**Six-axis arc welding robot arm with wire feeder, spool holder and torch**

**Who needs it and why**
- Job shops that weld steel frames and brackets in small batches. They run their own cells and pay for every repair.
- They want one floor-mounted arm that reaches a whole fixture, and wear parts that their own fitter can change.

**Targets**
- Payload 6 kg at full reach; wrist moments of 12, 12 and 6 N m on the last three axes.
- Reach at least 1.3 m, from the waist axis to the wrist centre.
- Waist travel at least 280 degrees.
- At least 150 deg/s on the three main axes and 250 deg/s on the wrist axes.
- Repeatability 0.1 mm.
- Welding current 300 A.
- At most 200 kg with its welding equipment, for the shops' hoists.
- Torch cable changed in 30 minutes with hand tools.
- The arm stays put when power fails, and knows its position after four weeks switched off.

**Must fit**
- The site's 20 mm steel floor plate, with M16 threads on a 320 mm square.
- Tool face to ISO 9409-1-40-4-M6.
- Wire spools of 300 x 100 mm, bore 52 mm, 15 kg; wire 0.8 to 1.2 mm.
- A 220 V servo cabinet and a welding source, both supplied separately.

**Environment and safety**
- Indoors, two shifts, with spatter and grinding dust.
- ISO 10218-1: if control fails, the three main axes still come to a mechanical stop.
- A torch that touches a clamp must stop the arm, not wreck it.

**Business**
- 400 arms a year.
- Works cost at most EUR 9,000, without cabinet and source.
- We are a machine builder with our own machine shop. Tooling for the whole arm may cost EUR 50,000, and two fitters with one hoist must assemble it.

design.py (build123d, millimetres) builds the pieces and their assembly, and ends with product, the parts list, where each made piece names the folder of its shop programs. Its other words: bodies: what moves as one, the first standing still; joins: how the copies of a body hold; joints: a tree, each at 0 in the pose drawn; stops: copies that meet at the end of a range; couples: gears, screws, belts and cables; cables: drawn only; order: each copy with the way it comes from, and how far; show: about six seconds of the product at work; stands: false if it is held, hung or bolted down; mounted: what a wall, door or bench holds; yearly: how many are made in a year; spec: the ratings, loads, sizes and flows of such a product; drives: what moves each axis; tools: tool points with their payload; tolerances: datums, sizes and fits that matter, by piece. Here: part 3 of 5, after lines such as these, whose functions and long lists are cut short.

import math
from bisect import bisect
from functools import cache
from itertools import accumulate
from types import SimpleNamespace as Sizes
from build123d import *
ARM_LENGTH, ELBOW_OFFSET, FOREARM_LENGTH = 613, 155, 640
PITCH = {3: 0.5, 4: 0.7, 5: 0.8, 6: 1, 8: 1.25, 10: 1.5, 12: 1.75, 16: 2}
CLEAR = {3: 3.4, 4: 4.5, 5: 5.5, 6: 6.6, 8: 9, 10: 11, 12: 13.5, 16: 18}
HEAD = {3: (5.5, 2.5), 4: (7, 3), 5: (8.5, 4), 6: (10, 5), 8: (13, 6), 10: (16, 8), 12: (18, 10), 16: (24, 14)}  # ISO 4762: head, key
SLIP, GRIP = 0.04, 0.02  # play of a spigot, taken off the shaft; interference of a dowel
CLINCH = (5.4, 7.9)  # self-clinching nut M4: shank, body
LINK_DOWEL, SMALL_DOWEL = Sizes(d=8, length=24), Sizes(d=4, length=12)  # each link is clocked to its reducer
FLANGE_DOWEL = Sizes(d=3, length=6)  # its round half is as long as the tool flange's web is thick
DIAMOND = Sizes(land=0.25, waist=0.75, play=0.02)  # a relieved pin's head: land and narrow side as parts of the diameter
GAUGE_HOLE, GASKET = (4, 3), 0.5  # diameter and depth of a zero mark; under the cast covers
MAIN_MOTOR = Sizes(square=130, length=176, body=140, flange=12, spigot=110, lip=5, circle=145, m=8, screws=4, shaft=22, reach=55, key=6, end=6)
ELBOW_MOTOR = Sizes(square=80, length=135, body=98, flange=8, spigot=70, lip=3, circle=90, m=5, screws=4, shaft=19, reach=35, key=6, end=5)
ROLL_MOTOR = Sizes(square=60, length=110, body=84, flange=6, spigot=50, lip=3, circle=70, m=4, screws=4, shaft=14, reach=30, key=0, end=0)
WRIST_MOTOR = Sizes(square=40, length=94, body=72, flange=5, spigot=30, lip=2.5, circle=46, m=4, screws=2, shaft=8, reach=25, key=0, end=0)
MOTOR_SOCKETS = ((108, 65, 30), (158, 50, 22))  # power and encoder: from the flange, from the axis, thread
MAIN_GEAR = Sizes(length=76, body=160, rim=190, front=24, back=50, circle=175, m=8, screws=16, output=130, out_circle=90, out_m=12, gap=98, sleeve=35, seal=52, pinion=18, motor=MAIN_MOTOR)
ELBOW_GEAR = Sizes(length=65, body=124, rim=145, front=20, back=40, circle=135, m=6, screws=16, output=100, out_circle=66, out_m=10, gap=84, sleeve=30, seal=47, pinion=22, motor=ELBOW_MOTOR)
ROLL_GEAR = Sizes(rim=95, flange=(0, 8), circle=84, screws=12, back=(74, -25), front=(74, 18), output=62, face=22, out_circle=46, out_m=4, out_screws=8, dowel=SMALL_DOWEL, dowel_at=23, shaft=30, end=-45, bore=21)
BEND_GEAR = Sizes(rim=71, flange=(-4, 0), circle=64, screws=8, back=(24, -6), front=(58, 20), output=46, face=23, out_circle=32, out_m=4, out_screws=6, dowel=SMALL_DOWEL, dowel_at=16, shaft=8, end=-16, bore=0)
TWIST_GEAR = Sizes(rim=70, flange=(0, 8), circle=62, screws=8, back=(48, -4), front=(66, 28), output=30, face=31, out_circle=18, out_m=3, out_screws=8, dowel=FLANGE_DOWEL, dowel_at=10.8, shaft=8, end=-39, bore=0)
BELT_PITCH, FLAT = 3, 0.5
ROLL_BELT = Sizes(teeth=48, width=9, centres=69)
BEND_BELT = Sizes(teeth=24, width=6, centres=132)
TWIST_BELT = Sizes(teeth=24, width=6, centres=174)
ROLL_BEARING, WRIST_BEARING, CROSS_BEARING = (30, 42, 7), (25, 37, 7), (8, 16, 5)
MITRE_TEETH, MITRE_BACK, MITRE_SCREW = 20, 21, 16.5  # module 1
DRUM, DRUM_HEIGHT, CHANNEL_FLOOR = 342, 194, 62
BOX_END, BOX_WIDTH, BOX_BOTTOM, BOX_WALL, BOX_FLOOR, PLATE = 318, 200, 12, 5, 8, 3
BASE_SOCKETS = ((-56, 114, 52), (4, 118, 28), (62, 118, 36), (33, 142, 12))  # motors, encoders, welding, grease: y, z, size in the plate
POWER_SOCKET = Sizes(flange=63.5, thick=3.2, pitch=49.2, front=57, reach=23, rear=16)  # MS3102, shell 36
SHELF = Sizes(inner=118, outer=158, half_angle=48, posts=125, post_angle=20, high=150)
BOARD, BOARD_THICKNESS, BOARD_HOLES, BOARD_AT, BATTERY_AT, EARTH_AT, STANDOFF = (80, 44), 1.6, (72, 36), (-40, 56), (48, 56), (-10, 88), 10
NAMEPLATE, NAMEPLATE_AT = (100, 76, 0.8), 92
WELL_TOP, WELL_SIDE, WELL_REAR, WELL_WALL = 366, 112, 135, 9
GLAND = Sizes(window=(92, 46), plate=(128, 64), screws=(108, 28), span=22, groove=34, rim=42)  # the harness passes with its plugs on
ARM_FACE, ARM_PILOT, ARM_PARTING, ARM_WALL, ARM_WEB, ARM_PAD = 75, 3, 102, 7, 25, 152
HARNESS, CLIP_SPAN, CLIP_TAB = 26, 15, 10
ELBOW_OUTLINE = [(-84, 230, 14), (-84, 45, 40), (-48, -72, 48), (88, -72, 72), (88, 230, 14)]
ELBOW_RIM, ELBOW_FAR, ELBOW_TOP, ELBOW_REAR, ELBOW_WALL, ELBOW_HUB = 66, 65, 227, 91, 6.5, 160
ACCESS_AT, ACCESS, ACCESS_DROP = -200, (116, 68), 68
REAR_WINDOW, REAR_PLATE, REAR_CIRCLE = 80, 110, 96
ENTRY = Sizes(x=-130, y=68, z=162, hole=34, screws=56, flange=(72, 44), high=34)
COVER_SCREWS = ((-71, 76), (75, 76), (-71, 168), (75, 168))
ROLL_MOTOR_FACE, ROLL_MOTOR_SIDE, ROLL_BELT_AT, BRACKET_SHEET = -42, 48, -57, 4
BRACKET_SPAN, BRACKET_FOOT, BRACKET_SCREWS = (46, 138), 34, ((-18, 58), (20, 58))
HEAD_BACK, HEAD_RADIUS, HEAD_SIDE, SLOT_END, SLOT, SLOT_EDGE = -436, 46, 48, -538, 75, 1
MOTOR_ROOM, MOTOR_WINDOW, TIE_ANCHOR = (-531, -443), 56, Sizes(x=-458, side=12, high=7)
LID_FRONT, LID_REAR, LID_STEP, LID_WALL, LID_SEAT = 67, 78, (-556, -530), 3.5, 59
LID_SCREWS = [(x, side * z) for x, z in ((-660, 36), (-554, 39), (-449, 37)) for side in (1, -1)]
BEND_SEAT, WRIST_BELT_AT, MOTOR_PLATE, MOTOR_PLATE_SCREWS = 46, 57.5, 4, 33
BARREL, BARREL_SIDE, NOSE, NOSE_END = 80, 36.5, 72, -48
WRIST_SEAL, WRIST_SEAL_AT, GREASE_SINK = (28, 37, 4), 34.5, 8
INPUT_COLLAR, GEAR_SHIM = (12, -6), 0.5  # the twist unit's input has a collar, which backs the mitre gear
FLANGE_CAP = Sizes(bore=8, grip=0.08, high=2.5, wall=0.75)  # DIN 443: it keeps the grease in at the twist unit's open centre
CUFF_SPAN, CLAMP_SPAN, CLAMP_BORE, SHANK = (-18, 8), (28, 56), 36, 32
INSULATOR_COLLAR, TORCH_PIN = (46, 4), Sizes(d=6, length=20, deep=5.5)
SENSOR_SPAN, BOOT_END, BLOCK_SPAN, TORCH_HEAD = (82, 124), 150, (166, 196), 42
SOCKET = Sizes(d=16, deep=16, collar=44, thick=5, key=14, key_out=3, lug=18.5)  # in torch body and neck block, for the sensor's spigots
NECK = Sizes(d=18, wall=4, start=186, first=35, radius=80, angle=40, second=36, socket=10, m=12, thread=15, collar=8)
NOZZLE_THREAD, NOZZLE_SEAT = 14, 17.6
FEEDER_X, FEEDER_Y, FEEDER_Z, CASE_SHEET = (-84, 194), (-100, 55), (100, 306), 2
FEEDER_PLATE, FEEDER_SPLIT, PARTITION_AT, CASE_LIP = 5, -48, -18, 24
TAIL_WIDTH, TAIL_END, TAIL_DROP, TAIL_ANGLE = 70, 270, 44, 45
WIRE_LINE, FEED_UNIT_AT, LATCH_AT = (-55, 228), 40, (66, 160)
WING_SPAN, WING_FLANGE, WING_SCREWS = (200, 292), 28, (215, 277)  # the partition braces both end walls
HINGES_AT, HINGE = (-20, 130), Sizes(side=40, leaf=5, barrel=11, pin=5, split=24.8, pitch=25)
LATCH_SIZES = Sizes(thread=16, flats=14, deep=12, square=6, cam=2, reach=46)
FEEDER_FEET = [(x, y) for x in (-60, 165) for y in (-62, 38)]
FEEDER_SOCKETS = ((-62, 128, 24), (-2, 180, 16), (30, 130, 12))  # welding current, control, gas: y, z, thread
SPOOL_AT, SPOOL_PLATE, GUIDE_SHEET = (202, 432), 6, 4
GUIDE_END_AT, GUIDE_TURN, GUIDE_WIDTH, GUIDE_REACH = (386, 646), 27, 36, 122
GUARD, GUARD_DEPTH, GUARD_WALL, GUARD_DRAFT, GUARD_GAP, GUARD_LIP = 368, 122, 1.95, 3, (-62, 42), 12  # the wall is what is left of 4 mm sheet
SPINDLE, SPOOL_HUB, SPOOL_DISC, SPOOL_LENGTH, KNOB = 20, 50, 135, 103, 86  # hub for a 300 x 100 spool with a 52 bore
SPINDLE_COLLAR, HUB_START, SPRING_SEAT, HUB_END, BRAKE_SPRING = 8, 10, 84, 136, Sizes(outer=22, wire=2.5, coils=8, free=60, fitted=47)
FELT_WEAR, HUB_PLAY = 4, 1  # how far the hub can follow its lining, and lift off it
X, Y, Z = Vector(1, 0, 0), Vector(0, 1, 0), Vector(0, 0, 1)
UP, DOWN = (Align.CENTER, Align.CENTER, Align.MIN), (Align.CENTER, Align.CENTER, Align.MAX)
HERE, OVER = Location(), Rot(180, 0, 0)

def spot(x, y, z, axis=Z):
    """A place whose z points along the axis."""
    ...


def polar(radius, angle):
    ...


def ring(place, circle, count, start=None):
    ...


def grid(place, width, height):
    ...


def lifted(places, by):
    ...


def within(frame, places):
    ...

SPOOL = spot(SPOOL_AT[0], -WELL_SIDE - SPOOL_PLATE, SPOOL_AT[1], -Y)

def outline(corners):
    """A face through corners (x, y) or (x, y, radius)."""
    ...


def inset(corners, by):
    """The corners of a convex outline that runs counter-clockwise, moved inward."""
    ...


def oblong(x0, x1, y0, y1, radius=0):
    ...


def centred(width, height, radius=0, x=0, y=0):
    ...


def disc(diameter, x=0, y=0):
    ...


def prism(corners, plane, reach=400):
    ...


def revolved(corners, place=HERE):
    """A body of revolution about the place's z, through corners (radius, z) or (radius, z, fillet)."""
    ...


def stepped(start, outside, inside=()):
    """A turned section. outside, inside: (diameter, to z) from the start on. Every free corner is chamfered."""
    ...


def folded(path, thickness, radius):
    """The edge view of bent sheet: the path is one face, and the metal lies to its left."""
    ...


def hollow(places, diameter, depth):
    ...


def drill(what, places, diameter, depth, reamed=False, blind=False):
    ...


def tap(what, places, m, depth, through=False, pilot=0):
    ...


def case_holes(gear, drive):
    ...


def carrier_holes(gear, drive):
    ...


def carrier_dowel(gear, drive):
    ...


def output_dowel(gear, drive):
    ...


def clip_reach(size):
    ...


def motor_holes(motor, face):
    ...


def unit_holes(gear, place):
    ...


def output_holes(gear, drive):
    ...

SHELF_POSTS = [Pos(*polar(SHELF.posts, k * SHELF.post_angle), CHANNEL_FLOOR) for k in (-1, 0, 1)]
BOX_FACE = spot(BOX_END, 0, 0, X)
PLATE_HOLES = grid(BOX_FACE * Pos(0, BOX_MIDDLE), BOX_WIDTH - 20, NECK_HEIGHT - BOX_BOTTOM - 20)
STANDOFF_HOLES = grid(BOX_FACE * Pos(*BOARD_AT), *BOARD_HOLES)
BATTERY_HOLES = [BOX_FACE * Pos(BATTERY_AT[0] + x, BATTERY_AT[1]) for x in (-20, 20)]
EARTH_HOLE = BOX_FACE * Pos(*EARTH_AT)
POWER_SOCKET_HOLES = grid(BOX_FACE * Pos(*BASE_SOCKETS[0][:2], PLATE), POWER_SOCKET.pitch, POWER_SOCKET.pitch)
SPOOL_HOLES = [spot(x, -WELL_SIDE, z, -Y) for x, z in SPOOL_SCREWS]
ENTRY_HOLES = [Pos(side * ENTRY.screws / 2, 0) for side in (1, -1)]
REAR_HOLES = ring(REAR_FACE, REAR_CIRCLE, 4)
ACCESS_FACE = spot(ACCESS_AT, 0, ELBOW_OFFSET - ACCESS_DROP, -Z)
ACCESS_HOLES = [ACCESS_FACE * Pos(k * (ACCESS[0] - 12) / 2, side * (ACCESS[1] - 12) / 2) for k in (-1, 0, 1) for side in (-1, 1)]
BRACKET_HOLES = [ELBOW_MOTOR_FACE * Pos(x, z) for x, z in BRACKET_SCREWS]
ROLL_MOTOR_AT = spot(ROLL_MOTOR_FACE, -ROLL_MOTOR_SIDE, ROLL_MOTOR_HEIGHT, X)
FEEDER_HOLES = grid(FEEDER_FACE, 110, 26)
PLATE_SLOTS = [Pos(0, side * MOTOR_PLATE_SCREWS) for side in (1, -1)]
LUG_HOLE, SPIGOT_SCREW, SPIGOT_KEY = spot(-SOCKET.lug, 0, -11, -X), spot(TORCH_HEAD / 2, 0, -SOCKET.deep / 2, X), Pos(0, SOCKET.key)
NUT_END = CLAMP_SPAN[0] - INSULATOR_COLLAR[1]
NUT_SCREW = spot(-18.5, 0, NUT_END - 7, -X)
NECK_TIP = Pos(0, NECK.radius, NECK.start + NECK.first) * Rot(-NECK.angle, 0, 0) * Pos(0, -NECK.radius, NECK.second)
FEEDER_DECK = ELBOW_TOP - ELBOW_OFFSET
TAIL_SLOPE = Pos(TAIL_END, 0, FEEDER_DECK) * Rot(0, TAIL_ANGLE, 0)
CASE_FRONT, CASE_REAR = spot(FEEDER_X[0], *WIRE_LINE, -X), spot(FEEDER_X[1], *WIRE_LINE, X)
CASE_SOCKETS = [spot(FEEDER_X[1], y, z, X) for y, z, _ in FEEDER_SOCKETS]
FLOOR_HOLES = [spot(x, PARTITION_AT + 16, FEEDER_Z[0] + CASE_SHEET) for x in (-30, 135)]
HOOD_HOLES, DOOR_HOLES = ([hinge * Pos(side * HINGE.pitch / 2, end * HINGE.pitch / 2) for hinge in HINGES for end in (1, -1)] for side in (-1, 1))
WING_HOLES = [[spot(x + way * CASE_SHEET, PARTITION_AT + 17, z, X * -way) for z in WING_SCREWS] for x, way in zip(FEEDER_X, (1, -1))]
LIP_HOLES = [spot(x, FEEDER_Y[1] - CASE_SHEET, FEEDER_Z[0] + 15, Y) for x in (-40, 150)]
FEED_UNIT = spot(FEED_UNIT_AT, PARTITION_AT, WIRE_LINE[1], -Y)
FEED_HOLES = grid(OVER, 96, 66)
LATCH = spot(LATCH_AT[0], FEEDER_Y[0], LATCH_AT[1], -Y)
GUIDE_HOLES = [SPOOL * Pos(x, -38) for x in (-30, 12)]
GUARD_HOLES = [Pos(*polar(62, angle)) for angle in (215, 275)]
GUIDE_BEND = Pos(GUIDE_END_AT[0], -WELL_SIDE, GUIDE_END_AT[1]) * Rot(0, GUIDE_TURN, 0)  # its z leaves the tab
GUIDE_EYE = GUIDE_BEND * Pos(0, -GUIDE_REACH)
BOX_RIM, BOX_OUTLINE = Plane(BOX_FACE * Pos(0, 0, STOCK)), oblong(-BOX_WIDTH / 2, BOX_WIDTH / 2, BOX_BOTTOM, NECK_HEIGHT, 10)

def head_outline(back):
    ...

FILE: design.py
@cache
def make_brake_spring():
    with BuildPart() as spring:
        Cylinder(BRAKE_SPRING.outer / 2, BRAKE_SPRING.fitted, align=UP)
        Cylinder(BRAKE_SPRING.outer / 2 - BRAKE_SPRING.wire, BRAKE_SPRING.fitted, align=UP, mode=Mode.SUBTRACT)
    return spring.part


def guard_form(wall, depth=GUARD_DEPTH):
    """The guard's outside, or with a wall the tool that it is drawn over."""
    rim = GUARD / 2 + depth * math.tan(math.radians(GUARD_DRAFT))
    return revolved([(0, wall), (GUARD / 2 - wall, wall, 10 - wall), (rim - wall, depth), (0, depth)])


@cache
def make_spool_guard():
    with BuildPart() as guard:
        add(guard_form(0))
        add(guard_form(GUARD_WALL), mode=Mode.SUBTRACT)
        gap = [(0, 0), polar(GUARD, GUARD_GAP[0]), polar(GUARD, GUARD_GAP[1])]
        extrude(Plane.XY.offset(GUARD_LIP) * outline(gap), GUARD_DEPTH, mode=Mode.SUBTRACT)  # the wire leaves here
        drill("spindle", [Pos(0, 0, GUARD_WALL)], 25, GUARD_WALL)
        drill("screws", lifted(GUARD_HOLES, GUARD_WALL), 6, GUARD_WALL)
    return guard.part


# ======== Sheet and plate

def plate(place, face, thickness):
    extrude(place * face, thickness)


@cache
def make_connector_plate():
    with BuildPart() as panel:
        plate(BOX_FACE, outline(inset(BOX_OUTLINE, 1)), PLATE)
        hollow(lifted(PLATE_HOLES, PLATE), CLEAR[5], PLATE)
        for y, z, size in BASE_SOCKETS:
            hollow([BOX_FACE * Pos(y, z, PLATE)], size + 0.5, PLATE)
        tap("standoffs and battery holder", lifted(STANDOFF_HOLES + BATTERY_HOLES, PLATE), 3, PLATE, through=True)
        tap("earth stud and motor socket", lifted([EARTH_HOLE], PLATE) + POWER_SOCKET_HOLES, 4, PLATE, through=True)
    return panel.part


NAMEPLATE_RADIUS = DRUM / 2 - 1


@cache
def make_nameplate():
    length, height, thickness = NAMEPLATE
    with BuildPart() as label:
        revolve(Plane.XZ * outline(oblong(NAMEPLATE_RADIUS, NAMEPLATE_RADIUS + thickness, -height / 2, height / 2)), Axis.Z, math.degrees(length / NAMEPLATE_RADIUS))
    return label.part


@cache
def make_loop_shelf():
    """The upper runs of the waist loops slide on it where they are longest."""
    with BuildPart() as shelf:
        plate(HERE, disc(2 * SHELF.outer) - disc(2 * SHELF.inner), PLATE)
        add(prism([(0, 0), *(polar(2 * SHELF.outer, side * SHELF.half_angle) for side in (-1, 1))], Plane.XY), mode=Mode.INTERSECT)
        fillet([edge for edge in shelf.edges().filter_by(Axis.Z) if abs(edge.center().Y) > 1], 10)
        hollow(lifted(SHELF_POSTS, PLATE - CHANNEL_FLOOR), CLEAR[6], PLATE)
    return shelf.part


@cache
def make_gland_plate():
    """Two of them close round the grommets."""
    width, height = GLAND.plate
    with BuildPart() as half:
        plate(HERE, outline([(-width / 2, 0.2, 1), (width / 2, 0.2, 1), (width / 2, height / 2, 6), (-width / 2, height / 2, 6)]), PLATE)
        hollow([Pos(side * GLAND.span, 0, PLATE) for side in (1, -1)], GLAND.groove, PLATE)
        hollow([Pos(side * GLAND.screws[0] / 2, GLAND.screws[1] / 2, PLATE) for side in (1, -1)], CLEAR[5], PLATE)
    return half.part


def gasket(rim, width, face, screws, tab, m):
    """A band inside a cover's rim, with a tab round each screw."""
    with BuildPart() as sheet:
        plate(face, outline(rim) - outline(inset(rim, width)), GASKET)
        for x, z in screws:
            plate(face, outline(tab(x, z)) & outline(rim), GASKET)
        hollow([face * Pos(x, z, GASKET) for x, z in screws], CLEAR[m], GASKET)
    return sheet.part


@cache
def make_elbow_gasket():
    rim = inset([(-84, 191.5, 14), *ELBOW_OUTLINE[1:4], (88, 191.5, 14)], 1.5)
    return gasket(rim, 6, spot(0, -ELBOW_RIM, 0, -Y), COVER_SCREWS, lambda x, z: centred(26, 14, 6.5, x + math.copysign(6, x), z), 5)


@cache
def make_wrist_gasket():
    return gasket(head_outline(HEAD_BACK - 1), LID_WALL, spot(0, -HEAD_SIDE, 0, -Y), LID_SCREWS, lambda x, z: centred(9, 20, 4.4, x, z + math.copysign(5.5, z)), 3)


@cache
def make_rear_plate():
    with BuildPart() as cover:
        plate(HERE, disc(REAR_PLATE), PLATE)
        hollow(ring(Pos(0, 0, PLATE), REAR_CIRCLE, len(REAR_HOLES)), CLEAR[4], PLATE)
    return cover.part


@cache
def make_access_cover():
    with BuildPart() as cover:
        plate(ACCESS_FACE, outline(centred(*ACCESS, 5)), PLATE)
        hollow(lifted(ACCESS_HOLES, PLATE), CLEAR[4], PLATE)
    return cover.part


@cache
def make_roll_motor_bracket():
    floor, t, (low, high) = ARM_FACE - ELBOW_GEAR.gap, BRACKET_SHEET, BRACKET_SPAN
    path = [(BRACKET_FOOT, floor), (ROLL_MOTOR_FACE - t, floor), (ROLL_MOTOR_FACE - t, -ROLL_MOTOR_SIDE - 32)]
    with BuildPart() as bracket:
        extrude(Plane.XY.offset(low) * outline(folded(path, t, t)), high - low)
        hollow([ROLL_MOTOR_AT], ROLL_MOTOR.spigot + 0.4, t)
        for hole in BRACKET_HOLES:  # slots, to tension the belt
            extrude(hole * outline(centred(CLEAR[5], 11, CLEAR[5] / 2)), t, mode=Mode.SUBTRACT)
        tap("motor", motor_holes(ROLL_MOTOR, ROLL_MOTOR_AT), ROLL_MOTOR.m, t, through=True)
    return bracket.part


@cache
def make_wrist_motor_plate():
    half = [(22, -23, 3), (22, 23, 3), (9, 30, 3), (9, 39, 2)]
    with BuildPart() as carrier:
        plate(HERE, outline([(9, -39, 2), (9, -30, 3), *half, *((-x, y, r) for x, y, r in half[::-1]), (-9, -30, 3), (-9, -39, 2)]), MOTOR_PLATE)
        hollow([Pos(0, 0, MOTOR_PLATE)], WRIST_MOTOR.spigot + 0.3, MOTOR_PLATE)
        for slot in PLATE_SLOTS:  # to tension the belt
            extrude(slot * outline(centred(8.5, CLEAR[4], CLEAR[4] / 2)), MOTOR_PLATE, mode=Mode.SUBTRACT)
        tap("motor", motor_holes(WRIST_MOTOR, OVER * Rot(0, 0, 90)), WRIST_MOTOR.m, MOTOR_PLATE, through=True)
    return carrier.part


@cache
def make_feeder_bracket():
    t, tail, deck = FEEDER_PLATE, TAIL_WIDTH / 2, FEEDER_DECK
    drop = polar(TAIL_DROP, -TAIL_ANGLE)
    plan = [(FEEDER_X[0], -80, 8), (184, -80, 8), (184, -tail, 10), (330, -tail), (330, tail), (184, tail, 6), (184, 56, 8), (FEEDER_X[0], 56, 8)]
    with BuildPart() as bracket:
        add(prism(folded([(FEEDER_X[0] - 1, deck), (TAIL_END, deck), (TAIL_END + drop[0], deck + drop[1])], t, t), Plane.XZ))
        add(prism(plan, Plane.XY), mode=Mode.INTERSECT)
        hollow(lifted(within(Pos(0, 0, -ELBOW_OFFSET), FEEDER_HOLES), t) + [Pos(x, y, deck + t) for x, y in FEEDER_FEET], CLEAR[6], t)
        hollow([Pos(x, y, deck + t) for x in (205, 248) for y in (-14, 0, 14)], 5.5, t)  # for cable ties
        hollow([TAIL_SLOPE * Pos(TAIL_DROP - 11, y, t) for y in (-18, 18)], 6, t)  # the welding bundle is tied on here
    return bracket.part


def case_sheet(path, plane, low, high):
    extrude(plane.offset(low) * outline(folded(path, CASE_SHEET, CASE_SHEET)), high - low)


@cache
def make_feeder_case():
    (front, rear), (near, far), (floor, roof), t = FEEDER_X, FEEDER_Y, FEEDER_Z, CASE_SHEET
    with BuildPart() as case:
        case_sheet([(front, roof - t), (front, floor), (rear, floor), (rear, roof - t)], Plane.XZ, 3 * t - far, -near - 2 * t)
        case_sheet([(near, floor + CASE_LIP), (near, floor), (far - t, floor), (far - t, floor + CASE_LIP)], Plane.YZ, front + 3 * t, rear - 3 * t)
        for place, size in [(CASE_FRONT, 36), (CASE_REAR, 12), *zip(CASE_SOCKETS, (s[2] for s in FEEDER_SOCKETS))]:
            hollow([place], size + 0.5, t)
        hollow([Pos(x, y, floor + t) for x, y in FEEDER_FEET], CLEAR[6], t)
        hollow(FLOOR_HOLES + LIP_HOLES, CLINCH[0], t)
        hollow(lifted(sum(WING_HOLES, []), t), CLEAR[4], t)
    return case.part


@cache
def make_feeder_partition():
    t, back = CASE_SHEET, PARTITION_AT + CASE_SHEET
    floor, roof = FEEDER_Z[0] + t, FEEDER_Z[1] - t
    with BuildPart() as wall:
        case_sheet([(back + 26, floor + t), (back, floor + t), (back, roof), (FEEDER_SPLIT + 1, roof)], Plane.YZ, FEEDER_X[0] + 30, FEEDER_X[1] - 30)
        front, rear, tip = FEEDER_X[0] + t, FEEDER_X[1] - t, PARTITION_AT + WING_FLANGE
        case_sheet([(front, tip), (front, PARTITION_AT), (rear, PARTITION_AT), (rear, tip)], Plane.XY, *WING_SPAN)
        hollow([FEED_UNIT], 66, t)
        extrude(FEED_UNIT * outline(centred(150, 36, 8, 12, -102)), -t, mode=Mode.SUBTRACT)  # for the leads and the gas hose
        hollow([FEED_UNIT * hole * OVER for hole in FEED_HOLES], CLEAR[5], t)
        hollow(lifted(FLOOR_HOLES, t), CLEAR[4], t)
        hollow(lifted(HOOD_HOLES, -t) + sum(WING_HOLES, []), CLINCH[0], t)
    return wall.part


@cache
def make_feeder_hood():
    with BuildPart() as hood:
        case_sheet([(FEEDER_Y[1], FEEDER_Z[0] + 4), (FEEDER_Y[1], FEEDER_Z[1]), (FEEDER_SPLIT + 0.5, FEEDER_Z[1])], Plane.YZ, *FEEDER_X)
        hollow(HOOD_HOLES + lifted(LIP_HOLES, CASE_SHEET), CLEAR[4], CASE_SHEET)
    return hood.part


def latch_section(play=0):
    """Two flats keep the latch from turning in the lid."""
    return disc(LATCH_SIZES.thread + play) & outline(centred(LATCH_SIZES.flats + play, 2 * LATCH_SIZES.thread))


@cache
def make_feeder_lid():
    (front, rear), near, (floor, roof), t = FEEDER_X, FEEDER_Y[0], FEEDER_Z, CASE_SHEET
    with BuildPart() as lid:
        case_sheet([(FEEDER_SPLIT - 0.5, roof), (near, roof), (near, floor + CASE_LIP + 0.5)], Plane.YZ, front + t - 0.5, rear)
        case_sheet([(front - t - 0.5, FEEDER_SPLIT), (front - t - 0.5, near), (front + 10, near)], Plane.XY, roof - 50, roof - 3 * t)
        hollow(DOOR_HOLES, CLINCH[0], t)
        extrude(LATCH * latch_section(0.3), -t, mode=Mode.SUBTRACT)
    return lid.part


@cache
def make_spool_bracket():
    x, z = SPOOL_AT
    corners = [(-23, 266, 6), (150, 266, 10), (x + 40, 342, 20), (x + 40, z + 36, 30), (x - 36, z + 36, 20), (x - 62, z - 6, 20), (56, 348, 10), (-23, 348, 6)]
    with BuildPart() as bracket:
        plate(spot(0, -WELL_SIDE, 0, -Y), outline(corners), SPOOL_PLATE)
        hollow(lifted(SPOOL_HOLES, SPOOL_PLATE), CLEAR[8], SPOOL_PLATE)
        hollow([SPOOL], 16.5, SPOOL_PLATE)
        tap("guide arm and guard", GUIDE_HOLES + within(SPOOL, GUARD_HOLES), 5, SPOOL_PLATE, through=True)
    return bracket.part

@cache
def make_guide_arm():
    t, half, (x, z) = GUIDE_SHEET, GUIDE_WIDTH / 2, SPOOL_AT
    def at_bend(across, down):
        point = (GUIDE_BEND * Pos(across, 0, -down)).position
        return point.X, point.Z
    corners = [(x - 58, z - 52, 10), (x + 38, z - 52, 10), (x + 38, 541, 10), (*at_bend(half, 28), 6), at_bend(half, 12), at_bend(-half, 12), (*at_bend(-half, 18), 3), (x - 58, 540, 10)]
    with BuildPart() as arm:
        plate(spot(0, t - WELL_SIDE, 0, -Y), outline(corners), t)
        edge = Plane(GUIDE_BEND * Plane.YZ.location).offset(-half)
        extrude(edge * outline(folded([(t, -12), (t, 0), (-GUIDE_REACH - 16, 0)], t, t)), GUIDE_WIDTH)
        hollow([GUIDE_EYE], 12.5, t)
        hollow(lifted([SPOOL], -SPOOL_PLATE), 16.5, t)
        hollow(lifted(GUIDE_HOLES, -SPOOL_PLATE), CLEAR[5], t)
    return arm.part


@cache
def make_friction_washer():
    with BuildPart() as washer:
        plate(HERE, disc(58), HUB_START - SPINDLE_COLLAR)
        hollow([Pos(0, 0, HUB_START - SPINDLE_COLLAR)], SPINDLE + 0.6, HUB_START - SPINDLE_COLLAR)
    return washer.part


@cache
def make_battery_board():
    """It feeds the six encoders' turn counters from the backup cells."""
    with BuildPart() as board:
        plate(HERE, outline(centred(*BOARD)), BOARD_THICKNESS)
        hollow(grid(Pos(0, 0, BOARD_THICKNESS), *BOARD_HOLES), 3.2, BOARD_THICKNESS)
    return board.part



def round_bar(diameter, low, high, place=HERE):
    with Locations(place * Pos(0, 0, low)):
        Cylinder(diameter / 2, high - low, align=UP)


def hexagon(across, low, high, mode=Mode.ADD):
    extrude(Plane.XY.offset(low) * outline([polar(across / math.sqrt(3), 60 * k) for k in range(6)]), high - low, mode=mode)


def shaft_flat(diameter, low, high):
    with Locations((0, diameter / 2 - FLAT + 2, low)):
        Box(diameter, 4, high - low, align=UP, mode=Mode.SUBTRACT)


@cache
def make_cap_screw(m, length):
    head, key = HEAD[m]
    with BuildPart() as screw:
        add(revolved([(0, -length), (m * 0.4, -length), (m / 2, m * 0.1 - length), (m / 2, 0), (head / 2, 0), (head / 2, m * 0.9), (head / 2 - m * 0.1, m), (0, m)]))
        hexagon(key, m * 0.45, m, Mode.SUBTRACT)
    return screw.part


@cache
def make_button_screw(m, length):
    head, high, key = m * 1.9 if m < 6 else m * 1.75, m * 0.55, {4: 2.5, 5: 3, 6: 4, 8: 5}[m]
    with BuildPart() as screw:
        add(revolved([(0, -length), (m / 2, -length), (m / 2, 0), (head / 2, 0), (head / 2, high * 0.2), (head * 0.36, high * 0.8, m * 0.4), (head * 0.2, high), (0, high)]))
        hexagon(key, high * 0.3, high, Mode.SUBTRACT)
    return screw.part


@cache
def make_sunk_screw(m, length):
    head, key = m * 2.24, HEAD[m][1] - 0.5
    with BuildPart() as screw:
        add(revolved([(0, -length), (m * 0.4, -length), (m / 2, m * 0.1 - length), (m / 2, (m - head) / 2), (head / 2, 0), (0, 0)]))
        hexagon(key, -m * 0.4, 0, Mode.SUBTRACT)
    return screw.part


@cache
def make_set_screw(m, length):
    with BuildPart() as screw:
        add(revolved([(0, -length), (m * 0.38, -length), (m / 2, m * 0.12 - length), (m / 2, 0), (0, 0)]))
        hexagon(m / 2, -length * 0.4, 0, Mode.SUBTRACT)
    return screw.part


@cache
def make_sleeve(bore, outside, height):
    """A washer, a spacer, a dowel or a cell."""
    with BuildPart() as sleeve:
        round_bar(outside, 0, height)
        if bore:
            hollow([Pos(0, 0, height)], bore, height)
    return sleeve.part


@cache
def make_diamond_pin(d, length):
    """The lower half is m6, as a round dowel is, and is pressed in. The head bears along y only: it clocks a link, and leaves the centring to the pilot."""
    land, waist = d * DIAMOND.land / 2, d * DIAMOND.waist / 2
    diamond = [(waist, 0), (land, d / 2), (-land, d / 2), (-waist, 0), (-land, -d / 2), (land, -d / 2)]
    with BuildPart() as pin:
        add(revolved(stepped(0, [(d, length / 2 - 1), (d - DIAMOND.play, length)])))
        extrude(Plane.XY.offset(length / 2) * (disc(2 * d) - outline(diamond)), length / 2, mode=Mode.SUBTRACT)
    return pin.part


def make_inner_ring(bore, outside, width):
    with BuildPart() as race:
        add(revolved([(bore / 2, 0, 0.3), (bore * 0.34 + outside * 0.16, 0), (bore * 0.34 + outside * 0.16, width), (bore / 2, width, 0.3)]))
    return race.part


def make_outer_ring(bore, outside, width):
    inside = bore * 0.34 + outside * 0.16 + 0.225
    with BuildPart() as race:
        add(revolved([(inside, 0), (outside / 2, 0, 0.3), (outside / 2, width, 0.3), (inside, width)]))
    return race.part


@cache
def make_nut(m, across, height):
    with BuildPart() as nut:
        hexagon(across, 0, height)
        hollow([Pos(0, 0, height)], m, height)
    return nut.part


@cache
def make_lock_nut(m, across, height, overall):
    with BuildPart() as nut:
        add(make_nut(m, across, height))
        add(revolved([(m / 2, height), (across * 0.47, height), (across * 0.47, overall - m / 10), (across * 0.4, overall), (m / 2, overall)]))
    return nut.part


@cache
def make_clinch_nut(m):
    shank, body = CLINCH
    with BuildPart() as nut:
        add(revolved([(m / 2, -0.9), (shank / 2, -0.9), (shank / 2, 0), (body / 2, 0), (body / 2, 2), (m / 2, 2)]))
    return nut.part


@cache
def make_o_ring(bore, cord):
    with BuildPart() as seal:
        Torus((bore + cord) / 2, cord / 2)
    return seal.part


@cache
def make_shaft_seal(shaft, outside, width=7):
    lip, rim, k = shaft / 2, outside / 2, width / 7
    inside = [(lip + out * k, up * k) for out, up in ((1, 7), (1, 3), (0, 1.8), (0, 1.2), (1.5, 0.4), (3, 0.4), (3, 5))]
    with BuildPart() as seal:
        add(revolved([(rim, 0), (rim, width), *inside, (rim - 2 * k, 5 * k), (rim - 2 * k, 0)]))
    return seal.part


def motor_inside(motor, play):
    """Shaft, magnets, brake disc and encoder disc; with play, the room that they turn in."""
    s, body = motor.square, motor.body
    steps = [(motor.shaft + 2, 0.12 * body), (0.5 * s, 0.66 * body), (motor.shaft, 0.76 * body), (0.62 * s, 0.82 * body), (motor.shaft * 0.6, body + 6), (0.36 * s, body + 9)]
    for (diameter, high), low in zip(steps, [-motor.lip, *(z for _, z in steps)]):
        with Locations((0, 0, low - play)):
            Cylinder(diameter / 2 + play, high - low + 2 * play, align=UP, mode=Mode.SUBTRACT if play else Mode.ADD)


def motor_case(motor):
    """Flange on z = 0, shaft toward -z, leads toward +x."""
    s, screws = motor.square, ring(HERE, motor.circle, 4, 45)
    with BuildPart() as case:
        extrude(outline(centred(s, s, s * 0.11)), motor.flange)
        corner = s * 0.17
        octagon = [(a * x, b * y, 2) for a, b, flip in ((1, 1, 1), (-1, 1, -1), (-1, -1, 1), (1, -1, -1)) for x, y in ((s / 2, s / 2 - corner), (s / 2 - corner, s / 2))[::flip]]
        extrude(Plane.XY.offset(motor.flange) * outline(octagon), motor.body - motor.flange)
        hollow(lifted(screws, motor.body), HEAD[motor.m][0] + 3, motor.body - motor.flange)
        cap = [(x * 0.77, y * (0.92 if motor is MAIN_MOTOR else 0.77), 2) for x, y, _ in octagon]
        extrude(Plane.XY.offset(motor.body) * outline(cap), motor.length - motor.body)  # encoder cover
        chamfer(case.faces().sort_by(Axis.Z)[-1].edges(), 1)
        round_bar(motor.spigot - SLIP, -motor.lip, 0)
        hollow(lifted(motor_holes(motor, HERE), motor.flange), CLEAR[motor.m], motor.flange)
        if motor is MAIN_MOTOR:
            with Locations((0, s / 2, motor.body - 30)):  # terminal box
                Box(72, 16, 56)
            for screw in grid(spot(0, s / 2 + 8, motor.body - 30, Y), 62, 46):  # its lid's screws
                round_bar(6, 0, 2, screw)
            for screw in grid(Pos(0, 0, motor.body), s - 14, s - 52):  # tie bolts
                round_bar(8.5, 0, 4, screw)
            hollow(grid(Pos(0, 0, motor.length), 76, 80), 7, 4)  # sunk screws of the encoder cover
            for z, out, size in MOTOR_SOCKETS:
                round_bar(size + 8, out - 2, out + 3, spot(0, 0, z, X))
                round_bar(size, out + 3, out + 14, spot(0, 0, z, X))
        else:
            for z, out in ((motor.body - 14, s / 2), (motor.body + 11, s * 0.385)):  # plugs of the leads
                with Locations((out + 1, 0, z)):
                    Box(6, 14, 14)
        motor_inside(motor, 0.3)
    return case.part


def motor_rotor(motor):
    with BuildPart() as rotor:
        round_bar(motor.shaft - SLIP / 2, -motor.reach, -motor.lip)
        motor_inside(motor, 0)
        if motor.key:
            with Locations((0, motor.shaft / 2, 3 - motor.reach)):
                Box(motor.key - SLIP, 5, motor.reach - 14, align=UP)  # DIN 6885 key, h9, in the gear's D10 keyway
            hollow([Pos(0, 0, -motor.reach) * OVER], motor.end, 18)
        else:
            shaft_flat(motor.shaft, -motor.reach, -motor.lip - 2)
    return rotor.part


def cycloidal_case(gear):
    body, carrier = gear.body - SLIP, gear.output + 0.6
    with BuildPart() as case:
        add(revolved(stepped(6, [(body, gear.front), (gear.rim, gear.back), (body, gear.length)], [(carrier, 16), (carrier + 10, gear.length - 14), (carrier, gear.length)])))
        add(revolved(oblong(gear.body / 2 - 4.2, gear.body / 2 - 0.8, gear.length - 1, gear.length)), mode=Mode.SUBTRACT)  # O-ring groove
        hollow(lifted(case_holes(gear, HERE), gear.back - gear.front), CLEAR[gear.m], gear.back - gear.front)
    return case.part


def cycloidal_carrier(gear):
    face = gear.output - SLIP
    with BuildPart() as carrier:
        add(revolved(stepped(0, [(face, 16.3), (gear.output + 10, gear.length - 14.3), (face, gear.length - 2)], [(gear.sleeve + 2, gear.length - 2)])))
        add(revolved(oblong(gear.sleeve / 2 + 3.5, gear.sleeve / 2 + 7, 0, 2)), mode=Mode.SUBTRACT)  # O-ring groove
        hollow(carrier_holes(gear, HERE), gear.out_m, 24)
        hollow([carrier_dowel(gear, HERE)], LINK_DOWEL.d - GRIP, LINK_DOWEL.length / 2)
    return carrier.part


def input_gear(gear):
    motor, tip = gear.motor, gear.gap - gear.motor.reach
    with BuildPart() as pinion:
        round_bar(gear.sleeve, tip - 4, gear.gap - motor.lip - 2)
        round_bar(gear.sleeve - 8, gear.pinion, tip - 4)
        hollow(ring(Pos(0, 0, tip - 8), gear.sleeve - 8, 14), 3.4, tip - 8 - gear.pinion)
        hollow([Pos(0, 0, gear.gap)], motor.shaft, motor.reach)
        hollow([Pos(0, 0, tip)], CLEAR[motor.end], tip)
        with Locations((0, motor.shaft / 2, tip)):
            Box(motor.key, 5.6, motor.reach, align=UP, mode=Mode.SUBTRACT)
    return pinion.part


def strain_wave_case(gear):
    (low, high), (back, rear), (front, nose) = gear.flange, gear.back, gear.front
    with BuildPart() as case:
        add(revolved(stepped(rear, [(back - SLIP, low), (gear.rim, high), (front - SLIP, nose)], [(gear.shaft + 0.6, 2), (gear.output + 4.6, nose - 4), (gear.output + 0.6, nose)])))
        hollow(unit_holes(gear, Pos(0, 0, high)), CLEAR[3], high - low)
        if gear is TWIST_GEAR:  # flutes for the screws
            hollow(unit_holes(gear, Pos(0, 0, nose)), 7.5, nose - high)
    return case.part


def strain_wave_output(gear):
    bore = [(gear.shaft + 0.6, gear.face - 1), (gear.bore, gear.face)] if gear.bore else [(gear.shaft + 0.6, 10), (4, gear.face)]
    with BuildPart() as output:
        add(revolved(stepped(2.3, [(gear.output + 4, gear.front[1] - 4.3), (gear.output - SLIP, gear.face)], bore)))
        hollow(output_holes(gear, HERE), gear.out_m, 10)
        hollow([output_dowel(gear, HERE)], gear.dowel.d, gear.dowel.length / 2 + 1)
    return output.part


def strain_wave_input(gear):
    with BuildPart() as shaft:
        round_bar(gear.shaft - SLIP / 2, gear.end, gear.face - 1.3 if gear.bore else 9.7)
        shaft_flat(gear.shaft, gear.end, gear.end + (14 if gear is not BEND_GEAR else 9))
        if gear is TWIST_GEAR:
            round_bar(*INPUT_COLLAR, gear.back[1] - 0.3)
        if gear.bore:
            hollow([Pos(0, 0, gear.face)], gear.bore, gear.face - gear.end)
    return shaft.part


def pitch_radius(belt):
    return belt.teeth * BELT_PITCH / (2 * math.pi)


def pulley(belt, bore, hub, flanged):
    """The belt's middle on z = 0; the set screw lies along +y, in the hub if there is one."""
    radius, half = pitch_radius(belt) - 0.38, belt.width / 2 + (0.5 if flanged else 1.5)
    with BuildPart() as wheel:
        round_bar(2 * radius, -half, half)
        hollow(ring(Pos(0, 0, half), 2 * radius - 0.4, belt.teeth, 0), 2.1, 2 * half)
        if flanged:
            for low in (-half - 1, half):
                round_bar(2 * radius + 4, low, low + 1)
        if hub:
            round_bar(hub, belt.width / 2 + 1.5, belt.width / 2 + 10.5)
        hollow([Pos(0, 0, 20)], bore, 40)
        hollow([pulley_screw(belt, hub)], 4 if hub else 3, (hub or 2 * radius) / 2)
    return wheel.part


def pulley_screw(belt, hub):
    return spot(0, hub / 2, belt.width / 2 + 6, Y) if hub else spot(0, pitch_radius(belt), 0, Y)


def timing_belt(belt):
    """Round two equal pulleys, at the origin and at x = centres."""
    radius, run, width = pitch_radius(belt), belt.centres, belt.width
    def loop(r):
        return outline(oblong(-r, run + r, -r, r, r))
    land = radius - 0.38
    teeth = [(k * BELT_PITCH, side * (land - 0.1)) for k in range(1, run // BELT_PITCH) for side in (1, -1)]
    for k in range(belt.teeth // 2 + 1):
        x, y = polar(land - 0.1, 90 + 360 * k / belt.teeth)
        teeth += [(x, y), (run - x, y)]
    with BuildPart() as band:
        with BuildSketch(Plane.XY.offset(-width / 2)):
            add(loop(radius + 0.8))
            add(loop(land), mode=Mode.SUBTRACT)
            with Locations(*teeth):
                Circle(0.9)
        extrude(amount=width)
    return band.part


MITRE_GRUB = spot(0, 8, MITRE_SCREW, Y)


@cache
def make_mitre_gear():
    """The apex of its pitch cone is the origin. The set screw lies in line with a tooth."""
    cone, small = MITRE_TEETH / 2 * math.sqrt(2), 0.7
    def on_cone(height, across=0):
        return Vector((cone + height) / math.sqrt(2), across, (cone - height) / math.sqrt(2))
    flank = [(-1.6, 0.9), (-0.4, 0.82), (0.3, 0.6), (1, 0.28)]
    heel = [on_cone(h, w) for h, w in flank] + [on_cone(h, -w) for h, w in flank[::-1]]
    tooth = Solid.make_loft([Wire.make_polygon([p * size for p in heel]) for size in (small, 1)], ruled=True)
    root = on_cone(-1.25)
    with BuildPart() as gear:
        add(revolved([(4, root.Z * small), (root.X * small, root.Z * small), (root.X, root.Z), (8, root.Z + 1.1), (8, MITRE_BACK), (4, MITRE_BACK)]))
        with PolarLocations(0, MITRE_TEETH):
            add(tooth)
        hollow([MITRE_GRUB], 3, 6)
    return gear.part


def motor_plug(size):
    """A right-angle plug that screws onto a socket along -z; its cable leaves along +x."""
    outside, length = size + 10, size * 2.6
    with BuildPart() as plug:
        add(revolved(stepped(0, [(outside, 16), (outside - 6, 22), (outside, 34), (outside - 4, length - outside / 2)])))
        with Locations((0, 0, length - outside / 2)):
            Sphere(outside / 2 - 1, rotation=(0, 0, 135))
        add(revolved(stepped(0, [(outside - 6, size), (outside - 2, size * 1.6)]), spot(0, 0, length - outside / 2, X)))
        hollow([OVER], size, 12)
    return plug.part


def panel_fitting(size, outside, bore, inside=12):
    """It bears on a panel at z = 0; its thread goes through to a nut. outside: (diameter, to z)."""
    with BuildPart() as fitting:
        add(revolved(stepped(-inside, [(size, 0), *outside], [(bore, outside[-1][1])])))
    return fitting.part


@cache
def make_power_socket():
    s = POWER_SOCKET
    with BuildPart() as socket:
        extrude(outline(centred(s.flange, s.flange, 5)), s.thick)
        add(revolved(stepped(-s.rear, [(BASE_SOCKETS[0][2], 0), (s.front, s.reach)])))
        hollow([Pos(0, 0, s.reach)], s.front - 9, 17)
        hollow(grid(Pos(0, 0, s.thick), s.pitch, s.pitch), CLEAR[4], s.thick)
    return socket.part


@cache
def make_elbow_connector():
    """Its nut squeezes a slit insert onto the harness."""
    with BuildPart() as fitting:
        extrude(outline(centred(*ENTRY.flange, 12)), 5)
        add(revolved(stepped(5, [(38, 16), (42, ENTRY.high)])))
        hollow([Pos(0, 0, ENTRY.high)], HARNESS, ENTRY.high)
        hollow([OVER], ENTRY.hole, 16)
        hollow(lifted(ENTRY_HOLES, 5), CLEAR[5], 5)
    return fitting.part


@cache
def make_tie_anchor():
    with BuildPart() as anchor:
        Box(TIE_ANCHOR.side, TIE_ANCHOR.side, TIE_ANCHOR.high, align=DOWN)
        hollow([HERE], 4, TIE_ANCHOR.high - 1.5)
    return anchor.part


@cache
def make_grease_elbow():
    with BuildPart() as elbow:
        add(revolved(stepped(-6, [(6, 0), (12, 16)])))
        round_bar(11, 0, 18, spot(0, 0, 10, X))
        hollow([Pos(0, 0, 12)], 3, 18)
        hollow([spot(18, 0, 10, X)], 6, 16.6)
    return elbow.part


@cache
def make_sensor_spigot():
    """On the face of its socket. It is moulded onto the sensor, and keeps the welding current out of it."""
    s, tip = SOCKET, 0.1 - SOCKET.deep
    with BuildPart() as spigot:
        add(revolved(stepped(tip, [(s.d - SLIP, 0), (s.collar, s.thick)], [(8, s.thick)])))
        add(revolved(oblong(4.7, 6.9, tip, tip + 1.1)), mode=Mode.SUBTRACT)  # O-ring groove
        hollow([SPIGOT_KEY * OVER], SMALL_DOWEL.d, s.key_out + 0.2)
        with Locations((s.d / 2 - FLAT + 2, 0, -s.deep / 2)):
            Box(4, s.d, 8, mode=Mode.SUBTRACT)
    return spigot.part


@cache
def make_cable_nut():
    with BuildPart() as nut:
        add(revolved(stepped(CUFF_SPAN[0] + 8, [(20, CUFF_SPAN[1]), (36, NUT_END)], [(8, CUFF_SPAN[1] + 3), (24, NUT_END)])))
        round_bar(9, -3, 0, NUT_SCREW)
        hollow([NUT_SCREW], 4, 7)
    return nut.part


@cache
def make_nozzle_insulator():
    """It keeps the welding voltage off the nozzle."""
    return turned_part(6, [(20, 8), (NOZZLE_SEAT + 0.08, 20)], [(NOZZLE_THREAD, 20)])


@cache
def make_flange_cap():
    cap = FLANGE_CAP
    with BuildPart() as cup:
        add(turned_part(0, [(cap.bore + cap.grip, cap.high)]))
        hollow([Pos(0, 0, cap.high)], cap.bore - 2 * cap.wall, cap.high - cap.wall)
    return cup.part


@cache
def make_gas_valve():
    with BuildPart() as valve:
        add(revolved(stepped(-34, [(24, -CASE_SHEET), (12, 12), (8, 24)], [(5, 24)])))
        round_bar(24, 10, 40, spot(0, 0, -19, Y))  # coil
    return valve.part


@cache
def make_feed_unit():
    """Four driven rolls on a cast plate, with the gear motor behind it."""
    line = PARTITION_AT - WIRE_LINE[0]
    with BuildPart() as unit:
        extrude(outline(centred(116, 86, 8)), 22)
        round_bar(64, -68, 0)
        for roll in grid(HERE, 46, 31):
            round_bar(30, line - 6, line + 6, roll)
            round_bar(12, 22, line + 12, roll)
        for x in (-50, 50):  # wire guides and pressure knobs
            with Locations((x, 0, 22)):
                Box(12, 20, line - 12, align=UP)
            round_bar(16, 10, 62, spot(x, 0, line - 4, Y))
        hollow([spot(60, 0, line, X)], 3, 120)
        hollow(FEED_HOLES, 5, 12)
    return unit.part


def studded(m, stud, outside, bore=0):
    """A round part with a stud toward -z."""
    with BuildPart() as part:
        add(revolved(stepped(-stud, [(m, 0), *outside], [(bore, outside[-1][1])])))
    return part.part


@cache
def make_grease_nipple(m, stud):
    with BuildPart() as nipple:
        hexagon(m + 1, 0, 4)
        add(revolved(stepped(-stud, [(m, 0), (4.5, 7), (6.5, 11)])))
        hollow([Pos(0, 0, 11)], 2, 11 + stud)
    return nipple.part


@cache
def make_standoff(m, across, length, stud):
    with BuildPart() as post:
        hexagon(across, 0, length)
        round_bar(m, -stud, 0)
        hollow([Pos(0, 0, length)], m, 2.5 * m)
    return post.part


@cache
def make_insulator():
    height = FEEDER_Z[0] - FEEDER_DECK - FEEDER_PLATE
    with BuildPart() as foot:
        round_bar(25, 0, height)
        hollow([OVER, Pos(0, 0, height)], 6, 10)
    return foot.part


HINGE_AXIS = spot(0, 0, HINGE.barrel / 2, Y)


@cache
def make_hinge_leaf(side):
    """The fixed leaf lies toward -x; the pin lies along y."""
    h, half, inner = HINGE, HINGE.side / 2, HINGE.barrel / 2 + 0.3
    low, high = (-half, h.split - half) if side < 0 else (h.split - half + 0.2, half)
    holes = [Pos(side * h.pitch / 2, end * h.pitch / 2, h.leaf) for end in (1, -1)]
    with BuildPart() as leaf:
        extrude(outline([(side * inner, -half), (side * half, -half, 3), (side * half, half, 3), (side * inner, half)]), h.leaf)
        extrude(outline(oblong(0, side * inner, low, high)), h.leaf)
        round_bar(h.barrel, low, high, HINGE_AXIS)
        hollow(lifted([HINGE_AXIS], half), h.pin + 0.04, h.side)
        hollow(holes, 4.3, h.leaf)
        add([revolved([(0, 0), (4.5, 0), (0, -4.5)], hole) for hole in holes], mode=Mode.SUBTRACT)
    return leaf.part


@cache
def make_hinge_pin():
    with BuildPart() as pin:
        round_bar(HINGE.pin, 0.5 - HINGE.side / 2, HINGE.side / 2 - 0.5, HINGE_AXIS)
    return pin.part


LATCH_SPINDLE, CAM_SEAT = 10, -LATCH_SIZES.deep - 0.3


@cache
def make_latch_body():
    with BuildPart() as body:
        extrude(outline(centred(20, 36, 3)), 3)
        extrude(latch_section(), -LATCH_SIZES.deep)
        hollow([Pos(0, 0, 3)], LATCH_SPINDLE + 0.2, LATCH_SIZES.deep + 3)
    return body.part


@cache
def make_latch_knob():
    s = LATCH_SIZES
    with BuildPart() as knob:
        round_bar(LATCH_SPINDLE, CAM_SEAT, 3.1)
        round_bar(16, 3.1, 5)
        extrude(Plane.XY.offset(5) * outline(centred(6, 28, 2)), 9)
        extrude(Plane.XY.offset(CAM_SEAT) * outline(centred(s.square, s.square)), -s.cam)
        hollow([Pos(0, 0, CAM_SEAT - s.cam) * OVER], 4, 9)
    return knob.part


@cache
def make_latch_cam():
    """It is cranked, and reaches behind the case's lip."""
    s = LATCH_SIZES
    with BuildPart() as cam:
        extrude(Plane.YZ * outline(folded([(9, CAM_SEAT), (-16, CAM_SEAT), (-27, -CASE_SHEET), (-s.reach, -CASE_SHEET)], s.cam, s.cam)), 9, both=True)
        extrude(Plane.XY.offset(CAM_SEAT) * outline(centred(s.square + 0.1, s.square + 0.1)), -s.cam, mode=Mode.SUBTRACT)
    return cam.part


CELL = (14.5, 50.5)
CELLS = [spot(x, -CELL[1] / 2, 10.5, Y) for x in (-8, 8)]


@cache
def make_battery_holder():
    with BuildPart() as holder:
        extrude(outline(centred(50, 58, 3)), 2)
        with Locations((0, 0, 2)):
            Box(33.5, 58, 11, align=UP)
        hollow(lifted(CELLS, CELL[1]), *CELL)
        hollow([Pos(x, 0, 2) for x in (-20, 20)], CLEAR[3], 2)
    return holder.part


@cache
def make_cable_clip(size):
    """The screw's hole is the origin; the loop lies toward -x."""
    centre = spot(-clip_reach(size), 0, size / 2 + 1.5, Y)
    with BuildPart() as clip:
        round_bar(size + 3, -7.5, 7.5, centre)
        extrude(outline(oblong(-clip_reach(size), 7, -7.5, 7.5)), 2)
        hollow(lifted([centre], 8), size, 16)
        hollow([Pos(0, 0, 2)], CLEAR[6], 2)
    return clip.part


def turned_part(start, outside, inside=()):
    with BuildPart() as part:
        add(revolved(stepped(start, outside, inside)))
    return part.part


@cache
def make_sensor_boot():
    start = SENSOR_SPAN[1]
    with BuildPart() as boot:
        add(revolved([(13, start), (23, start), (24, start + 5, 2), (20, start + 9, 1), (22, start + 13, 2), (15, BOOT_END), (13, BOOT_END)]))
    return boot.part


# ======== Parts list: what each piece is, and the function that gives it

pieces, makers = {}, {}
YELLOW, BLACK, OLIVE = "#e3c42c paint", "#1b1b1d paint", "#3f4c2c paint"
ALLOY, SHEET, STEEL = "aluminium A356", "mild steel S235", "steel C45"


def made(name, material, finish, **words):
    folder = name.lower().replace(" ", "_")
    pieces[name], makers[name] = {"folder": folder, "material": material, "finish": finish, **words}, globals()["make_" + folder]


def bought(name, sold_as, maker, *sizes, **words):
    pieces[name], makers[name] = {"bought": sold_as, **words}, lambda: maker(*sizes)


def unit(name, sold_as, maker, *sizes, of="steel", look="bright steel", grams=None, **words):
    bought(name, sold_as, maker, *sizes, material=of, finish=look, **words, **({"grams": grams} if grams else {}))


def screwed(places, d, depth, pitch=None, male=False):
    """Threads that run from each place along its -z."""
    return [{"male": male, "d": d, "pitch": pitch or PITCH[d], "from": place.position, "to": (place * Pos(0, 0, -depth)).position} for place in places]


def axial(d, pitch, start, end, male=False):
    return [{"male": male, "d": d, "pitch": pitch, "from": [0, 0, start], "to": [0, 0, end]}]


made("Base", "cast iron", YELLOW)
made("Turret", "ductile iron", YELLOW)
for casting in ("Connector box", "Upper arm", "Elbow housing", "Elbow cover", "Forearm", "Wrist cover", "Wrist body"):
    made(casting, ALLOY, YELLOW)  # the four links are heat treated to T6 before machining
for cover in ("Connector plate", "Rear plate", "Access cover", "Gland plate"):
    made(cover, SHEET, YELLOW)  # these and the connector box are bedded in flange sealant
for joint in ("Elbow gasket", "Wrist gasket"):
    made(joint, "card", "#8a7a3c card")  # oil-proof jointing
for black in ("Feeder case", "Feeder partition", "Spool bracket", "Guide arm"):
    made(black, SHEET, BLACK)
for black in ("Feeder bracket", "Feeder hood"):
    made(black, "aluminium 5052-H32", BLACK)
made("Feeder lid", "aluminium 5052-H32", "#d2573f paint")
for inner in ("Roll motor bracket", "Wrist motor plate", "Loop shelf"):
    made(inner, SHEET, "zinc steel")
made("Nameplate", "aluminium 5052-H32", "aluminium")
for inner in ("Waist flange", "Roll shaft", "Bevel carrier", "Cross shaft", "Tool flange"):
    made(inner, STEEL, "blackened steel")
made("Stop peg", "alloy steel 42CrMo4", YELLOW)  # what the buffer can't take of an overrun at full speed bends it, from about 14 kN, and it is renewed
made("Spindle", STEEL, "zinc steel")
for light in ("Roll hub", "Guide tube", "Bearing cap", "Torch adapter", "Torch bracket", "Torch clamp"):
    made(light, "aluminium 6061-T6", "aluminium")
made("Torch insulator", "phenolic laminate", "black plastic")
made("Insulating collar", "phenolic laminate", "black plastic")
made("Torch body", "brass C360", "brass")
made("Neck block", "brass C360", "brass")
made("Torch neck", "copper", "copper", threads=screwed([NECK_TIP], NECK.m, NECK.thread))
made("Gas diffuser", "brass C360", "brass", threads=axial(NOZZLE_THREAD, 1, 18, 8, True) + axial(NECK.m, PITCH[NECK.m], 2 - NECK.collar - NECK.thread, -NECK.collar - 3, True))
made("Gas nozzle", "copper", "nickel")
made("Spool hub", "acetal (POM)", "black plastic", threads=axial(36, 2, HUB_END, HUB_END - 13, True))
made("Spool nut", "acetal (POM)", "black plastic", threads=axial(36, 2, HUB_END - 17, HUB_END + 1))
made("Spool guard", "PC", "clear")
made("Brake spring", "spring steel", "blackened steel")
made("Friction washer", "felt", "grey felt")
made("Battery board", "FR4", "green")

for name, motor, rating, grams in (("Main", MAIN_MOTOR, "130, 2 kW, 6.4 N m, 3000 rpm (4500 top)", 8400), ("Elbow", ELBOW_MOTOR, "80, 750 W, 2.4 N m, 3000 rpm (5000 top)", 3100),
                                   ("Roll", ROLL_MOTOR, "60, 200 W, 0.64 N m, 3000 rpm (6000 top)", 1300), ("Wrist", WRIST_MOTOR, "40, 100 W, 0.32 N m, 3000 rpm (6000 top)", 680)):
    sold_as = f"AC servo motor {rating}, 220 V, with 24 V spring brake and 17-bit absolute encoder"
    sockets = [t for z, out, size in MOTOR_SOCKETS for t in screwed([spot(out + 14, 0, z, X)], size, 11, 1.5, True)]
    unit(f"{name} motor", sold_as, motor_case, motor, look=BLACK, grams=round(grams * 0.75), **({"threads": sockets} if motor is MAIN_MOTOR else {}))
    unit(f"{name} motor rotor", sold_as, motor_rotor, motor, grams=round(grams * 0.25), **({"threads": screwed([Pos(0, 0, -motor.reach) * OVER], motor.end, 18)} if motor.end else {}))
for name, gear, rating, grams in (("Main", MAIN_GEAR, "40, 121 to 1, 412 N m", 9600), ("Elbow", ELBOW_GEAR, "20, 121 to 1, 167 N m", 4800)):
    sold_as = f"two-stage cycloidal reducer {rating}, with angular contact main bearings"
    unit(f"{name} reducer case", sold_as, cycloidal_case, gear, look="blackened steel", grams=round(grams * 0.4))
    unit(f"{name} reducer carrier", sold_as, cycloidal_carrier, gear, grams=round(grams * 0.57), threads=screwed(carrier_holes(gear, HERE), gear.out_m, 24))
    unit(f"{name} reducer input gear", sold_as, input_gear, gear, grams=round(grams * 0.03))
    unit(f"{name} shaft seal", f"rotary shaft seal {gear.sleeve} x {gear.seal} x 7, type A, nbr", make_shaft_seal, gear.sleeve, gear.seal, of="rubber", look="black rubber")
    bought(f"{name} case O-ring", f"ORING {gear.body - 7.5:g}x2.5", make_o_ring, gear.body - 7.5, 2.5)
    bought(f"{name} carrier O-ring", f"ORING {gear.sleeve + 8}x2.5", make_o_ring, gear.sleeve + 8, 2.5)
for name, gear, rating, grams in (("Roll", ROLL_GEAR, "hollow unit 20, 80 to 1, 34 N m, bore 21", 1380), ("Bend", BEND_GEAR, "flat unit 17, 80 to 1, 22 N m", 520), ("Twist", TWIST_GEAR, "unit 14, 50 to 1, 7 N m", 560)):
    sold_as = f"strain wave reducer, {rating}, with crossed roller bearing"
    unit(f"{name} reducer case", sold_as, strain_wave_case, gear, look="grey steel", grams=round(grams * 0.68))
    unit(f"{name} reducer output", sold_as, strain_wave_output, gear, grams=round(grams * 0.3), threads=screwed(output_holes(gear, HERE), gear.out_m, 10))
    unit(f"{name} reducer input", sold_as, strain_wave_input, gear)
for name, belt in (("Roll", ROLL_BELT), ("Bend", BEND_BELT), ("Twist", TWIST_BELT)):
    length = 2 * belt.centres + belt.teeth * BELT_PITCH
    unit(f"{name} belt", f"timing belt round-tooth 3 mm, {belt.width} wide, endless, {length} long, {length // BELT_PITCH} teeth", timing_belt, belt, of="rubber", look="black rubber", flexible=True)
# Only the motors' pulleys have flanges, so that a belt slides over the driven one from the side
PULLEYS = {"Roll shaft pulley": (ROLL_BELT, 30, 42, False), "Roll motor pulley": (ROLL_BELT, ROLL_MOTOR.shaft, 26, True), "Wrist pulley": (BEND_BELT, 8, 0, True), "Plain wrist pulley": (BEND_BELT, 8, 0, False)}
for name, (belt, bore, hub, flanged) in PULLEYS.items():
    unit(name, f"timing pulley HTD 3M, {belt.teeth} teeth, {belt.width} mm belt, bore {bore}, {'two' if flanged else 'no'} flanges", pulley, belt, bore, hub, flanged, of="aluminium", look="aluminium",
         threads=screwed([pulley_screw(belt, hub)], 4 if hub else 3, (hub / 2 or pitch_radius(belt)) - bore / 2))
unit("Mitre gear", f"mitre gear, module 1, {MITRE_TEETH} teeth, bore 8, hardened", make_mitre_gear, look="blackened steel", threads=screwed([MITRE_GRUB], 3, 4))
for name, sold_as, sizes in (("Roll bearing", "ball bearing 6806-2RS C3, 30 x 42 x 7", ROLL_BEARING), ("Wrist bearing", "ball bearing 6805-2RS, 25 x 37 x 7", WRIST_BEARING),
                             ("Cross shaft bearing", "ball bearing 688-2RS, 8 x 16 x 5", CROSS_BEARING)):
    unit(f"{name} inner ring", sold_as, make_inner_ring, *sizes)
    unit(f"{name} outer ring", sold_as, make_outer_ring, *sizes)
unit("Pulley spacer", "spacer sleeve 8.1 x 10.4 x 3", make_sleeve, 8.1, 10.4, 3)
GEAR_BACK = NOSE_END + MITRE_BACK
GEAR_SPACER = INPUT_COLLAR[1] - GEAR_BACK - GEAR_SHIM
unit("Gear spacer", f"spacer sleeve 8.1 x {INPUT_COLLAR[0]} x {GEAR_SPACER}", make_sleeve, 8.1, INPUT_COLLAR[0], GEAR_SPACER)
unit("Gear shim", f"shim ring DIN 988 8 x 14 x {GEAR_SHIM}", make_sleeve, 8.1, 14, GEAR_SHIM)  # its thickness is picked for the mitre pair's backlash
unit("Wrist shaft seal", "rotary shaft seal {} x {} x {}, nbr".format(*WRIST_SEAL), make_shaft_seal, *WRIST_SEAL, of="rubber", look="black rubber")
unit("Flange cap", f"push-in cup plug DIN 443, {FLANGE_CAP.bore}", make_flange_cap, look="zinc steel")
bought("Bevel carrier O-ring", "ORING 39.5x1.5", make_o_ring, 39.5, 1.5)
bought("Spigot O-ring", "ORING 10x1.5", make_o_ring, 10, 1.5)
HUB_STOP = BRAKE_SPRING.fitted - HUB_PLAY
unit("Hub stop", f"spacer sleeve 12.2 x 16 x {HUB_STOP}", make_sleeve, 12.2, 16, HUB_STOP, look="zinc steel")
bought("Dowel", "ISO2338 6x30", make_sleeve, 0, 6, 30)
bought("Small dowel", f"ISO2338 {SMALL_DOWEL.d}x{SMALL_DOWEL.length}", turned_part, 0, [(SMALL_DOWEL.d, SMALL_DOWEL.length)])
for name, pin in (("Link dowel", LINK_DOWEL), ("Diamond dowel", SMALL_DOWEL), ("Flange dowel", FLANGE_DOWEL)):
    unit(name, f"diamond locating pin {pin.d} x {pin.length}, hardened, straight shank", make_diamond_pin, pin.d, pin.length)
unit("Torch pin", f"zirconia dowel pin {TORCH_PIN.d} x {TORCH_PIN.length}, insulating", turned_part, 0, [(TORCH_PIN.d - GRIP / 2, TORCH_PIN.length)], of="ceramic", look="white plastic", grams=3)
unit("Conical washer M8", "conical spring washer DIN 6796 M8", make_sleeve, 8.4, 18, 2, of="spring steel", look="zinc steel")
bought("Washer M16", "ISO7089 M16", make_sleeve, 17, 30, 3, finish="blackened steel")
bought("Washer M12", "ISO7089 M12", make_sleeve, 13, 24, 2.5)
bought("Washer M10", "ISO7089 M10", make_sleeve, 10.5, 20, 2)
bought("Washer M5", "ISO7089 M5", make_sleeve, 5.3, 10, 1)
bought("Washer M4", "ISO7089 M4", make_sleeve, 4.3, 9, 0.8)
unit("Sealing ring", "flat sealing ring DIN 7603 6 x 10 x 1, copper, for M6", make_sleeve, 6.2, 10, 1, of="copper", look="copper")
